Hello,

We sell vacuum grippers for pick-and-place robots and want a 55 mm round suction cup for the range. Our customers move lacquered boards, glass and thin metal sheet. We expect to sell 60,000 a year, as a spare part and fitted to new grippers.

Vacuum is 0.7 bar below atmosphere. One cup must lift 4.5 kg straight up, and move 2.4 kg held level at 5 m/s², both with a safety factor of two. The work is dry and may lie up to 4 degrees out of true. Aluminium sheet 0.5 mm thick must come away without a dimple. Many panels are painted afterwards, so the cup must leave no residue that spoils paint. We want a million picks from it, in halls between 0 and 50 °C.

It screws into our existing ports: G1/4 parallel thread, 10 mm deep, with a flat 20 mm spot face. Fitters use an ordinary spanner and tighten to as much as 5 N·m. The joint must be airtight without tape, and nothing may drop off in the bag or on the ladder. Below the port face we can spare 28 mm. Each cup may weigh 35 g, because a gripper carries many of them at the end of the arm. If a panel jams, it should break free of the cup before the cup comes apart.

We aim to pay €2.50 each, complete and tested. We assume you will place it with a general contract maker who has machining, sheet metal, casting, plastics and rubber moulding and surface treatment in house or close by, and who buys standard hardware from the usual distributors.

Please send us a proposal.

Regards,
Product management, gripper accessories

The designer's answer:

**How much face must hold vacuum**

The straight lift needs 4.5 × 9.81 × 2 = 88 N. The level move is harder, because friction has to carry the acceleration. With a friction coefficient of 0.5 on dry work it needs 2.4 × (9.81 + 5/0.5) × 2 = 95 N. At 0.07 MPa that is 1,358 mm², a circle of 41.6 mm. The lip is 55 mm, so about 13 mm of diameter is left for sealing.

I count on an effective diameter of 44 mm: 0.07 × π × 44²/4 = 106 N. With the factor of two, that is 5.4 kg in a static lift. Sideways it gives 106 × 0.5 / 2 = 26.5 N, taken as 26 N. I also take 106 N as the pull at which a jammed panel breaks free, so everything above the lip is sized for it. A cup that sealed right out at the lip would hold 166 N, so the stresses must leave room for that.

**Flat cup or bellows**

A bellows would follow sloping work more easily. But the flat cup already takes 25.4 mm below the port face, and one fold as deep as its 7.6 mm face would make that 33 mm against 28 allowed. A fold also lets the load swing at 5 m/s². I choose a flat cup with a conical skirt.

The skirt is both hinge and return spring. It tapers from about 4 mm at the root to 1.1 mm at the lip, so the edge gives first. The face slopes at 20 degrees. When work tilted by 4 degrees touches the whole lip, it stands 1.9 mm up at the centre and 2.5 mm up at a radius of 8 mm. The central stop ends 3.5 mm above the lip plane, so it doesn't hold the work off before the lip has closed.

**Keeping thin sheet flat**

A 0.5 mm aluminium sheet spanning an open 44 mm circle would bow by about 0.064 × 0.07 × 22⁴ / 801 = 1.3 mm, where 801 N·mm is its plate stiffness. The formula overstates a bow deeper than the sheet is thick, but a dimple is likely. The face therefore needs supports.

In the middle are two curved pads, 16 mm outside and 11.4 mm inside. Round them stand 24 domed nubs, 2.7 mm across and 1 mm high, in two staggered rings of twelve on circles of 31 and 39.5 mm. Outside the nubs a smooth band about 6 mm wide does the sealing.

The supports mustn't shut off the air. The gaps between the nubs stay open, and two slots about 3 mm wide part the pads. Together the slots pass more than the 4 mm bore, which is 12.6 mm². There are about 7 cm³ under the cup. Emptying that in 0.1 s means only some 6 m/s in the bore.

**What touches the panel**

Silicone is soft and stands heat, but its residue spoils paint. Nitrile rubber wears sooner on board edges. Polyurethane resists wear best of the three and suits 0 to 50 °C. I take a thermoplastic grade, TPU of 60 Shore A, which can be injection moulded at this volume.

**Holding soft to hard**

A cup that snaps over a metal collar could be replaced on its own. With a 13 mm collar on a 7.5 mm stem, the ledge is 89 mm², so 106 N presses on it at 1.2 MPa. At a modulus of about 3.6 MPa that is a third of the elastomer's height. The cup could creep off the ledge and leak.

So I mould the cup round the fitting and bond it there. The underside of the fitting's flange alone offers π/4 × (18.8² − 7.5²) = 233 mm², or 0.45 MPa at 106 N and 0.71 MPa at 166 N. Nose, collar and stem are bonded too. The collar stays as a back-up, and two flats on it, 11.5 mm apart, key the cup against turning. Its rim is rounded to 0.9 mm so that it can't cut the elastomer. The wall round it is a little over 3 mm thick, at least 159 mm² in section. If that wall had to carry the whole pull, it would see at most 0.67 MPa at 106 N and 1.04 MPa at 166 N. The price of bonding is that a worn cup goes out with its fitting.

**The fitting, and why it is zinc**

Turned in brass, the fitting's 3.1 cm³ would weigh 26 g and bring the unit to about 36 g, over the limit. Turned aluminium would be light, but every collar, flange and thread would have to be cut, 60,000 times a year, and the price leaves little for that. Hot-chamber zinc die casting gives hexagon and thread in one shot, at 3.1 × 6.7 = 21 g.

The die parts along the axis, which shapes the part. Two corners of the hexagon lie in the parting plane, so no spanner face runs parallel to the draw. The parting line would leave flash on the thread's crests, so the stud has two flats 11.2 mm apart, just below the thread's root. The thread is cast to the middle of class B and left alone.

The parting line also crosses the flange and the sealing shoulder, and both must be true. The casting is held by its thread while nose, flange, shoulder and bore are finished in one chucking, so the shoulder comes square to the thread. The hexagon is 17 mm across flats. Its corners are blunted to 18.4 mm, which keeps them clear of the tool that turns the 18.8 mm flange.

At 5 N·m the stud is stretched by about 5,000 / (0.2 × 13) = 1.9 kN. The weakest section is the 11 mm thread relief round the 4 mm bore, 82 mm², at 23 MPa. If the full torque passes through it, twist adds 19 MPa in shear, about 41 MPa combined. The full thread is 4.6 mm long. Counting half its cylinder as metal, π × 11.4 × 4.6 / 2 = 82 mm², it also shears at 23 MPa. The shoulder is pressed harder: the seal's steel ring bears on only π/4 × (16.6² − 15.2²) = 35 mm² of it, at 55 MPa. Die-casting zinc yields near 220 MPa. The margin is wanted, since zinc creeps under lasting load, and faster at 50 °C.

**The joint to the port**

A parallel thread doesn't seal. A loose washer would seal but gets lost. I buy a narrow bonded seal for G1/4, 16.8 mm outside, which fits the 20 mm spot face. Its rubber is 1.8 mm thick beside 1.4 mm of steel, so it is squeezed 22% and then the steel takes the load. A thin rubber web with an 11.45 mm hole stretches 14% over the thread and springs into the relief, which keeps the seal captive. The 8 mm stud reaches 6.6 mm into the port's 10 mm, with 4.6 / 1.337 = 3.4 turns of full thread.

**Moulding the cup**

No mould seam may cross the sealing band. One slide therefore forms the rim and the whole face, with pads and nubs. The rest of the mould forms neck and back, where a fine ring seam and two seams from it to the rim do no harm. The mould shuts on the round flange, which is why the flange is there: a hexagon would be hard to seal against. The gate is in the neck's side and leaves a pit 2.5 mm across and 0.75 mm deep.

**Order of work and service**

- Cast, trim and tumble the fitting, finish it in the lathe and passivate it.
- Blast and prime only the end that the cup covers.
- Warm it, lay it in the mould, mould the cup and cut off the gate.
- Push the seal over the thread.
- Inspect the lip and test for leaks on a glass plate.

The cup has no hose or cable of its own; vacuum comes through the port. It is fitted and removed with a 17 mm spanner, never by twisting the cup. Thread locker guards against vibration, but the seal doesn't depend on it.

**Check against the request**

- 55 mm lip: met.
- 4.5 kg straight lift: met by calculation, 5.4 kg. The effective diameter of 44 mm is to be confirmed by pull-off.
- 2.4 kg level at 5 m/s²: met by calculation, 53 / 19.8 = 2.7 kg. It depends on friction of 0.5; oily or wet work will hold less.
- 4 degrees out of true: the geometry allows it; to be tested.
- No dimple in 0.5 mm sheet: to be tested.
- No residue under paint: to be tested with the chosen TPU grade.
- A million picks, 0 to 50 °C: to be tested.
- G1/4 port, 10 mm deep, 20 mm spot face: met.
- 5 N·m: met by calculation, at most 55 MPa against 220 MPa. How much preload creep leaves at 50 °C isn't shown; it has to be measured before release. The short cast thread is a weak spot if someone overtightens it.
- Airtight without tape: to be tested in a port.
- Nothing to drop off: to be tested by shaking. Only the thin rubber web holds the seal on the thread, and it sits loosely until fitted.
- 28 mm below the port face: met, 24 + 1.4 = 25.4 mm.
- 35 g: met, about 30 g by estimate.
- Panel lets go first: to be tested by pull-off. The bond depends on clean priming, so samples from each batch are pulled.
- €2.50: not costed. The cast thread, the single chucking and the bought seal serve it, but the contract maker must quote before release.

design.py (build123d, millimetres) builds the pieces and their assembly, and ends with product, the parts list, where each made piece names the folder of its shop programs. Its other words: bodies: what moves as one, the first standing still; joins: how the copies of a body hold; joints: a tree, each at 0 in the pose drawn; lifted: off the floor for this move; order: each copy with the way it comes from, and how far; show: about six seconds of the product at work; stands: false if it is held, hung or bolted down; mounted: what a wall, door or bench holds; flexes: a piece that bends as the hinge; part_of: the larger machine; carries: the load of its use; yearly: how many are made in a year; spec: the ratings, loads, sizes and flows of such a product; turn: leaves its place by turning; drives: what moves each axis; tools: tool points with their payload.

FILE: design.py
"""Flat vacuum suction cup, 55 mm, G1/4: a polyurethane cup moulded and bonded on a die-cast zinc fitting, with a captive bonded seal."""

import math

from build123d import *


# Cup and fitting are built about the bore, with heights measured from the lip plane.

# Cup
LIP_D = 55
LIP_EDGE = 1.1
LIP_BEVEL = 0.2
FACE_ANGLE = 20
FLOOR_Z = 7.6
FLOOR_FILLET = 1
ROOT_Z = 10.8
ROOT_FILLET = 1.5
NECK_D = 19
NECK_TOP = 15.5
NECK_DRAFT = 2
STROKE = 3.5  # lip plane to the stop
STOP_OUTER_D = 16
STOP_INNER_D = 11.4
STOP_DRAFT = 3
STOP_CORNER = 0.7
STOP_FILLET = 0.3
SLOT_WIDTH = 3.2
NUB_D = 2.7
NUB_HEIGHT = 1
NUBS_IN_RING = 12
NUB_INNER_CIRCLE = 31
NUB_OUTER_CIRCLE = 39.5
SEAM_D = 22  # ring seam on the back, from which two parting seams run to the rim
SEAM_HEIGHT = 0.1
SEAM_WIDTH = 0.3
SCAR_D = 2.5  # the round pit in the neck's side, where the gate is cut off
SCAR_DEPTH = 0.75
SCAR_Z = 13.3
SCAR_ANGLE = -30  # under a flat of the hexagon

# Fitting
HEIGHT = 32
BORE_D = 4
BORE_CHAMFER = 0.3  # the stud's end has one too, which takes the drill's burr
FLANGE_D = 18.8  # turned to h7: the cup's mould shuts on it
FLANGE_T = 0.7
HEX_AF = 17  # ISO 272 spanner size
HEX_CORNER_D = 18.4
HEX_CHAMFER_ANGLE = 30
SHOULDER_D = 16.6
STUD_LENGTH = 8
STUD_END_D = 11
STUD_CHAMFER = 0.7
THREAD_TOLERANCE = 0.25  # ISO 228-1 G1/4 B: the thread is cast to the middle of its class and left as cast
THREAD_D = 13.157 - THREAD_TOLERANCE / 2
THREAD_ROOT_D = 11.445 - THREAD_TOLERANCE / 2
THREAD_PITCH = 1.337
THREAD_ANGLE = 55  # the rounded crests and roots are drawn flat
THREAD_FLATS = 11.2  # keep the die's parting line below the thread's root
FLAT_DRAFT = 1  # on the stud's flats and end
RELIEF_D = 11  # centres the seal's web
RELIEF_WIDTH = 2
RELIEF_RAMP = 0.7
NOSE_D = 5.6
NOSE_LENGTH = 2
COLLAR_D = 13  # leaves 3.1 of elastomer round it at the skirt's root
COLLAR_T = 2
COLLAR_FLATS = 11.5  # key the cup against turning
COLLAR_CORNER = 3  # at the ends of the flats
COLLAR_ROUND = 0.9  # on both edges of the rim, all round
STEM_D = 7.5
CAST_FILLET = 0.5
CAST_DRAFT = 2

# Bonded seal for G1/4, of the narrow kind used on pneumatic fittings
SEAL_D = 16.8
SEAL_STEEL_ID = 15.2
SEAL_STEEL_T = 1.4
SEAL_BEAD_ID = 13.7  # leaves the folded web room over the thread's crests
SEAL_BEAD_T = 1.8  # squeezed 22% when the holder meets the steel ring
SEAL_BEAD_FLANK = 0.2
SEAL_WEB_ID = 11.45  # the thread's minor diameter: the web rides up the stud's chamfer and catches under the thread
SEAL_WEB_T = 0.25

# Ratings
TILT = 5
VACUUM_BAR = 0.7
EFFECTIVE_D = 44
SAFETY_FACTOR = 2
FRICTION = 0.5  # on dry work
HOLDING_FORCE = round(VACUUM_BAR / 10 * math.pi * EFFECTIVE_D**2 / 4)
SIDE_FORCE = round(HOLDING_FORCE * FRICTION / SAFETY_FACTOR)
PAYLOAD_KG = round(HOLDING_FORCE / SAFETY_FACTOR / 9.81, 1)  # static, on level work
# A gripper's duty is sized with m (g + a / FRICTION) on level work and m (g + a) / FRICTION on upright work,
# against HOLDING_FORCE / SAFETY_FACTOR: at 5 m/s2 a cup moves 2.7 kg level or 1.8 kg upright.


def tan(degrees):
    return math.tan(math.radians(degrees))


CONTACT_R = LIP_D / 2 - LIP_BEVEL
ROOT_R = NECK_D / 2 + (NECK_TOP - ROOT_Z) * tan(NECK_DRAFT)
SCAR_R = NECK_D / 2 + (NECK_TOP - SCAR_Z) * tan(NECK_DRAFT)
COLLAR_Z = FLOOR_Z + NOSE_LENGTH
COLLAR_TOP = COLLAR_Z + COLLAR_T
HEX_Z = NECK_TOP + FLANGE_T
SHOULDER_Z = HEIGHT - STUD_LENGTH
HEX_CHAMFER = (HEX_CORNER_D - SHOULDER_D) / 2 * tan(HEX_CHAMFER_ANGLE)
THREAD_Z = SHOULDER_Z + RELIEF_WIDTH
THREAD_ROOT_WIDTH = THREAD_PITCH / 6
SEAL_CATCH_Z = THREAD_Z + RELIEF_RAMP * (SEAL_WEB_ID - RELIEF_D) / (THREAD_D - RELIEF_D)
SEAL_Z = SEAL_CATCH_Z - SEAL_WEB_T / 2  # as delivered, against the thread; the holder pushes it down on the shoulder


def face_z(radius):
    """Height of the conical suction face above the lip plane."""
    return (CONTACT_R - radius) * tan(FACE_ANGLE)


def back_z(radius):
    """Height of the conical back above the lip plane."""
    return LIP_EDGE + (ROOT_Z - LIP_EDGE) * (LIP_D / 2 - radius) / (LIP_D / 2 - ROOT_R)


def collar():
    """The drafted disc buried in the neck, with two flats and no edge that could cut the elastomer."""
    rise = COLLAR_D / 2 * tan(CAST_DRAFT)
    with BuildPart() as disc:
        with BuildSketch(Plane.XZ):
            Polygon((0, COLLAR_Z - rise), (COLLAR_D / 2, COLLAR_Z), (COLLAR_D / 2, COLLAR_TOP), (0, COLLAR_TOP + rise), align=None)
        revolve(axis=Axis.Z)
        with BuildSketch():
            Rectangle(NECK_D, COLLAR_FLATS)
        extrude(amount=NECK_TOP, mode=Mode.INTERSECT)
        fillet(disc.edges().filter_by(Axis.Z).filter_by(lambda e: abs(e.center().Y) > STEM_D / 2), COLLAR_CORNER)
        fillet(disc.faces().filter_by(GeomType.CONE).edges().filter_by(GeomType.LINE, reverse=True), COLLAR_ROUND)
    return disc.part


def anchor():
    """Nose, collar, stem and flange: the end of the fitting that the cup is moulded round and bonded to."""
    draft, disc = tan(CAST_DRAFT), collar()
    with BuildPart() as part:
        with BuildSketch(Plane.XZ):
            Polygon(
                (0, FLOOR_Z),
                (NOSE_D / 2, FLOOR_Z),
                (NOSE_D / 2, COLLAR_Z),
                (STEM_D / 2, COLLAR_Z),
                (STEM_D / 2, NECK_TOP - (FLANGE_D - STEM_D) / 2 * draft),
                (FLANGE_D / 2, NECK_TOP),
                (FLANGE_D / 2, HEX_Z),
                (0, HEX_Z + FLANGE_D / 2 * draft),
                align=None,
            )
        revolve(axis=Axis.Z)
        add(disc)
        circles = part.edges().filter_by(GeomType.CIRCLE).filter_by_position(Axis.Z, FLOOR_Z + CAST_FILLET, NECK_TOP)
        fillet(circles.filter_by(lambda e: e.is_closed and e.radius < COLLAR_FLATS / 2), CAST_FILLET)
    return part.part


def cup_body():
    """The cup as the mould forms it, before the fitting's room is taken out."""
    floor_r = CONTACT_R - FLOOR_Z / tan(FACE_ANGLE)
    pad_height = COLLAR_Z - STROKE
    pad_spread = pad_height * tan(STOP_DRAFT)
    dome_r = (NUB_D**2 / 4 + NUB_HEIGHT**2) / (2 * NUB_HEIGHT)
    with BuildPart() as body:
        # Stop: two curved pads, whose slots keep the face open to the bore
        with BuildSketch(Plane.XZ):
            Polygon(
                (STOP_INNER_D / 2, STROKE),
                (STOP_OUTER_D / 2, STROKE),
                (STOP_OUTER_D / 2 + pad_spread, COLLAR_Z),
                (STOP_INNER_D / 2 - pad_spread, COLLAR_Z),
                align=None,
            )
        revolve(axis=Axis.Z)
        with BuildSketch(Plane.XZ):
            with Locations((0, STROKE)):
                Trapezoid(SLOT_WIDTH, pad_height, 90 - STOP_DRAFT, align=(Align.CENTER, Align.MIN))
        extrude(amount=STOP_OUTER_D, both=True, mode=Mode.SUBTRACT)
        fillet(body.edges().filter_by(lambda e: STROKE + STOP_FILLET < e.center().Z < FLOOR_Z), STOP_CORNER)
        fillet(body.edges().filter_by(lambda e: e.center().Z < STROKE + STOP_FILLET), STOP_FILLET)

        # Skirt and neck
        with BuildSketch(Plane.XZ) as section:
            Polygon(
                (0, FLOOR_Z),
                (floor_r, FLOOR_Z),
                (CONTACT_R, 0),
                (LIP_D / 2, LIP_EDGE),
                (SEAM_D / 2, back_z(SEAM_D / 2)),
                (SEAM_D / 2, back_z(SEAM_D / 2) + SEAM_HEIGHT),
                (ROOT_R, ROOT_Z),
                (NECK_D / 2, NECK_TOP),
                (0, NECK_TOP),
                align=None,
            )
            fillet(section.vertices().sort_by_distance((ROOT_R, ROOT_Z))[0], ROOT_FILLET)
            fillet(section.vertices().sort_by_distance((floor_r, FLOOR_Z))[0], FLOOR_FILLET)
        revolve(axis=Axis.Z)

        # Blend round the foot of each pad
        fillet(body.edges(Select.NEW).filter_by_position(Axis.Z, STROKE, COLLAR_Z), STOP_FILLET)

        # Two parting seams down the back, running out at the rim
        inner_r, outer_r = SEAM_D / 2 - SEAM_WIDTH, LIP_D / 2 - SEAM_WIDTH
        with BuildSketch(Plane.XZ.rotated((0, 0, SCAR_ANGLE))):
            Polygon(
                (inner_r, back_z(inner_r) - SEAM_HEIGHT),
                (outer_r, back_z(outer_r) - SEAM_HEIGHT),
                (outer_r, back_z(outer_r) + SEAM_HEIGHT / 2),
                (inner_r, back_z(inner_r) + SEAM_HEIGHT / 2),
                align=None,
            )
            mirror(about=Plane.YZ)
        extrude(amount=SEAM_WIDTH / 2, both=True)

        # Two staggered rings of domed nubs carry thin work
        for circle, start in ((NUB_OUTER_CIRCLE, 0), (NUB_INNER_CIRCLE, 180 / NUBS_IN_RING)):
            with PolarLocations(circle / 2, NUBS_IN_RING, start):
                with Locations(Pos(0, 0, face_z(circle / 2)) * Rot(0, FACE_ANGLE, 0) * Pos(0, 0, dome_r - NUB_HEIGHT)):
                    Sphere(dome_r, arc_size2=0, align=(Align.CENTER, Align.CENTER, Align.MAX))
    return body.part


def make_cup():
    """Its origin is the middle of the port's floor, toward which it shrinks on the fitting."""
    body, insert = cup_body(), anchor()
    with BuildPart() as cup:
        with Locations((0, 0, -FLOOR_Z)):
            add(body)
            add(insert, mode=Mode.SUBTRACT)

            # Gate scar
            with PolarLocations(SCAR_R, 1, SCAR_ANGLE):
                with Locations(Pos(0, 0, SCAR_Z) * Rot(0, -90, 0)):
                    Cone(SCAR_D, 0, 2 * SCAR_DEPTH, mode=Mode.SUBTRACT)
    return cup.part


def thread_flats():
    """Sketch of what the two flats take off the stud; each falls away from the parting line by its draft."""
    ridge, half = THREAD_FLATS / 2, THREAD_D / 2
    eave = ridge - half * tan(FLAT_DRAFT)
    with BuildSketch(Plane.XY.offset(THREAD_Z)) as flats:
        with PolarLocations(0, 2):
            Polygon((ridge, 0), (eave, -half), (THREAD_D, -half), (THREAD_D, half), (eave, half), align=None)
    return flats.sketch


def thread_groove():
    """One right-handed turn of the thread's groove."""
    root_r, top_r = THREAD_ROOT_D / 2, THREAD_D / 2 + THREAD_ROOT_WIDTH / 2
    root = THREAD_ROOT_WIDTH / 2
    top = root + (top_r - root_r) * tan(THREAD_ANGLE / 2)
    with BuildPart() as groove:
        with BuildLine():
            Helix(THREAD_PITCH, THREAD_PITCH, root_r)
        with BuildSketch(Plane.XZ):
            Polygon((root_r, -root), (top_r, -top), (top_r, top), (root_r, root), align=None)
        sweep(is_frenet=True)
    return groove.part


def fitting_body():
    """The finished outside of the fitting, without its bore."""
    lower_end, flats, groove = anchor(), thread_flats(), thread_groove()
    turns = math.ceil((HEIGHT - THREAD_Z) / THREAD_PITCH)
    with BuildPart() as body:
        # Body, relief and stud
        with BuildSketch(Plane.XZ):
            Polygon(
                (0, HEX_Z),
                (HEX_CORNER_D / 2, HEX_Z),
                (HEX_CORNER_D / 2, SHOULDER_Z - HEX_CHAMFER),
                (SHOULDER_D / 2, SHOULDER_Z),
                (RELIEF_D / 2, SHOULDER_Z),
                (RELIEF_D / 2, THREAD_Z),
                (THREAD_D / 2, THREAD_Z + RELIEF_RAMP),
                (THREAD_D / 2, HEIGHT - STUD_CHAMFER),
                (STUD_END_D / 2, HEIGHT - STUD_END_D / 2 * tan(FLAT_DRAFT)),
                (0, HEIGHT),
                align=None,
            )
        revolve(axis=Axis.Z)

        # Spanner flats
        with BuildSketch(Plane.XY.offset(HEX_Z)):
            RegularPolygon(HEX_AF / 2, 6, major_radius=False)
        extrude(amount=HEIGHT, mode=Mode.INTERSECT)

        # Cast G1/4 thread, with a flat on each side
        extrude(flats, amount=STUD_LENGTH, mode=Mode.SUBTRACT)
        for turn in range(turns + 1):
            with Locations((0, 0, HEIGHT - turn * THREAD_PITCH)):
                add(groove, mode=Mode.SUBTRACT)

        add(lower_end)
    return body.part


def make_fitting():
    body = fitting_body()
    with BuildPart() as fitting:
        add(body)
        with Locations((0, 0, HEIGHT)):
            Hole(BORE_D / 2)  # vacuum passage
        chamfer(fitting.edges(Select.LAST).filter_by(GeomType.CIRCLE), BORE_CHAMFER)
    return fitting.part


def make_seal_ring():
    with BuildPart() as ring:
        with BuildSketch():
            Circle(SEAL_D / 2)
            Circle(SEAL_STEEL_ID / 2, mode=Mode.SUBTRACT)
        extrude(amount=SEAL_STEEL_T / 2, both=True)
    return ring.part


def make_seal_bead():
    with BuildPart() as bead:
        with BuildSketch(Plane.XZ):
            Polygon(
                (SEAL_WEB_ID / 2, 0),
                (SEAL_STEEL_ID / 2, 0),
                (SEAL_STEEL_ID / 2, SEAL_STEEL_T / 2),
                (SEAL_STEEL_ID / 2 - SEAL_BEAD_FLANK, SEAL_BEAD_T / 2),
                (SEAL_BEAD_ID / 2 + SEAL_BEAD_FLANK, SEAL_BEAD_T / 2),
                (SEAL_BEAD_ID / 2, SEAL_WEB_T / 2),
                (SEAL_WEB_ID / 2, SEAL_WEB_T / 2),
                align=None,
            )
            mirror(about=Plane.XZ)
        revolve(axis=Axis.Z)
    return bead.part


SLOPE = math.atan2((LIP_D - THREAD_FLATS) / 2, HEIGHT - LIP_EDGE)
LYING = Pos(0, 0, LIP_D / 2 * math.cos(SLOPE) + LIP_EDGE * math.sin(SLOPE)) * Rot(0, 90 + math.degrees(SLOPE), 0)
TO_STUD = Vector(math.cos(SLOPE), 0, -math.sin(SLOPE))


def on_axis(height):
    """The point of the bore's axis at that height above the lip plane."""
    return list(LYING.position + TO_STUD * height)


if __name__ == "__main__":
    assembly = Compound(children=[
        LYING * Pos(0, 0, FLOOR_Z) * make_cup(),  # Cup-1
        LYING * make_fitting(),  # Fitting-1
        LYING * Pos(0, 0, SEAL_Z) * make_seal_ring(),  # Seal ring-1
        LYING * Pos(0, 0, SEAL_Z) * make_seal_bead(),  # Seal bead-1
    ])

SEAL = f"narrow bonded seal for G1/4 pneumatic fittings, self-centring, steel and NBR, {SEAL_D} x {SEAL_BEAD_T}"

product = {
    "name": "Flat vacuum suction cup 55 mm, G1/4",
    "yearly": 60000,
    "part_of": "robot vacuum gripper",
    "stands": False,
    "mounted": ["Fitting-1"],
    "pieces": {
        "Fitting": {"folder": "fitting", "material": "zinc", "finish": "zinc"},
        "Cup": {"folder": "cup", "material": "TPU", "finish": "#1f68c0 plastic"},  # 60 Shore A
        "Seal ring": {"bought": SEAL, "material": "steel DC01", "finish": "#b5ac82 zinc steel", "grams": 0.4},
        "Seal bead": {"bought": SEAL, "material": "rubber NBR", "finish": "black rubber", "grams": 0.1},
    },
    "bodies": {"fitting": ["Fitting-1", "Seal ring-1", "Seal bead-1"], "cup": ["Cup-1"]},
    # The cup is bonded to the primed nose, collar, stem and flange: the bond carries the load and seals, and the collar backs it up
    "joins": [["Cup-1", "Fitting-1", "overmould"], ["Seal bead-1", "Fitting-1", "snap"]],
    # The skirt is both hinge and return spring: it flattens until the work lies on the stop, and tilts to meet sloping work.
    # Being round it tilts alike about every diameter; one is listed
    "joints": [
        {"name": "skirt", "type": "turn-slide", "on": "fitting", "moves": "cup", "flexes": "Cup-1",
         "lifted": True,
         "at": on_axis(ROOT_Z), "axis": list(TO_STUD), "about": [0, 1, 0],
         "range": {"slide": [0, STROKE], "turn": [-TILT, TILT]}},
    ],
    "drives": [],  # passive: the gripper's vacuum moves it
    "tools": [{"on": "Cup-1", "at": on_axis(0), "payload_kg": PAYLOAD_KG}],
    "carries": [
        {"on": ["Cup-1"], "newtons": HOLDING_FORCE, "way": list(-TO_STUD)},
        {"on": ["Cup-1"], "newtons": SIDE_FORCE, "way": [0, 1, 0]},
    ],
    "order": [
        {"put": ["Fitting-1"]},
        {"put": ["Cup-1"], "from": list(-TO_STUD), "travel": 20},  # not pushed on but moulded round stem and collar
        {"put": ["Seal ring-1", "Seal bead-1"], "from": list(TO_STUD), "travel": 15},  # pushed over the thread; the web folds back, and springs out in the relief
    ],
    "show": [
        {"move": {"skirt.turn": TILT}, "seconds": 1},  # the lip settles on the work
        {"move": {"skirt.turn": -TILT}, "seconds": 1.5},
        {"move": {"skirt.turn": 0}, "seconds": 0.5},
        {"move": {"skirt.slide": STROKE}, "seconds": 1},  # vacuum draws the work to the stop
        {"move": {"skirt.slide": STROKE}, "seconds": 1},  # it is held
        {"move": {"skirt.slide": 0}, "seconds": 1},  # vented, the skirt springs back
    ],
    "spec": {
        "size": [None, LIP_D, None],
        "grams": 30,
        "mates": [["Fitting-1", "G1/4"]],
        "flows": [{"of": "air", "bar": -VACUUM_BAR, "in": on_axis(FLOOR_Z + BORE_D), "out": on_axis(HEIGHT - BORE_D), "bore": BORE_D}],
    },
}
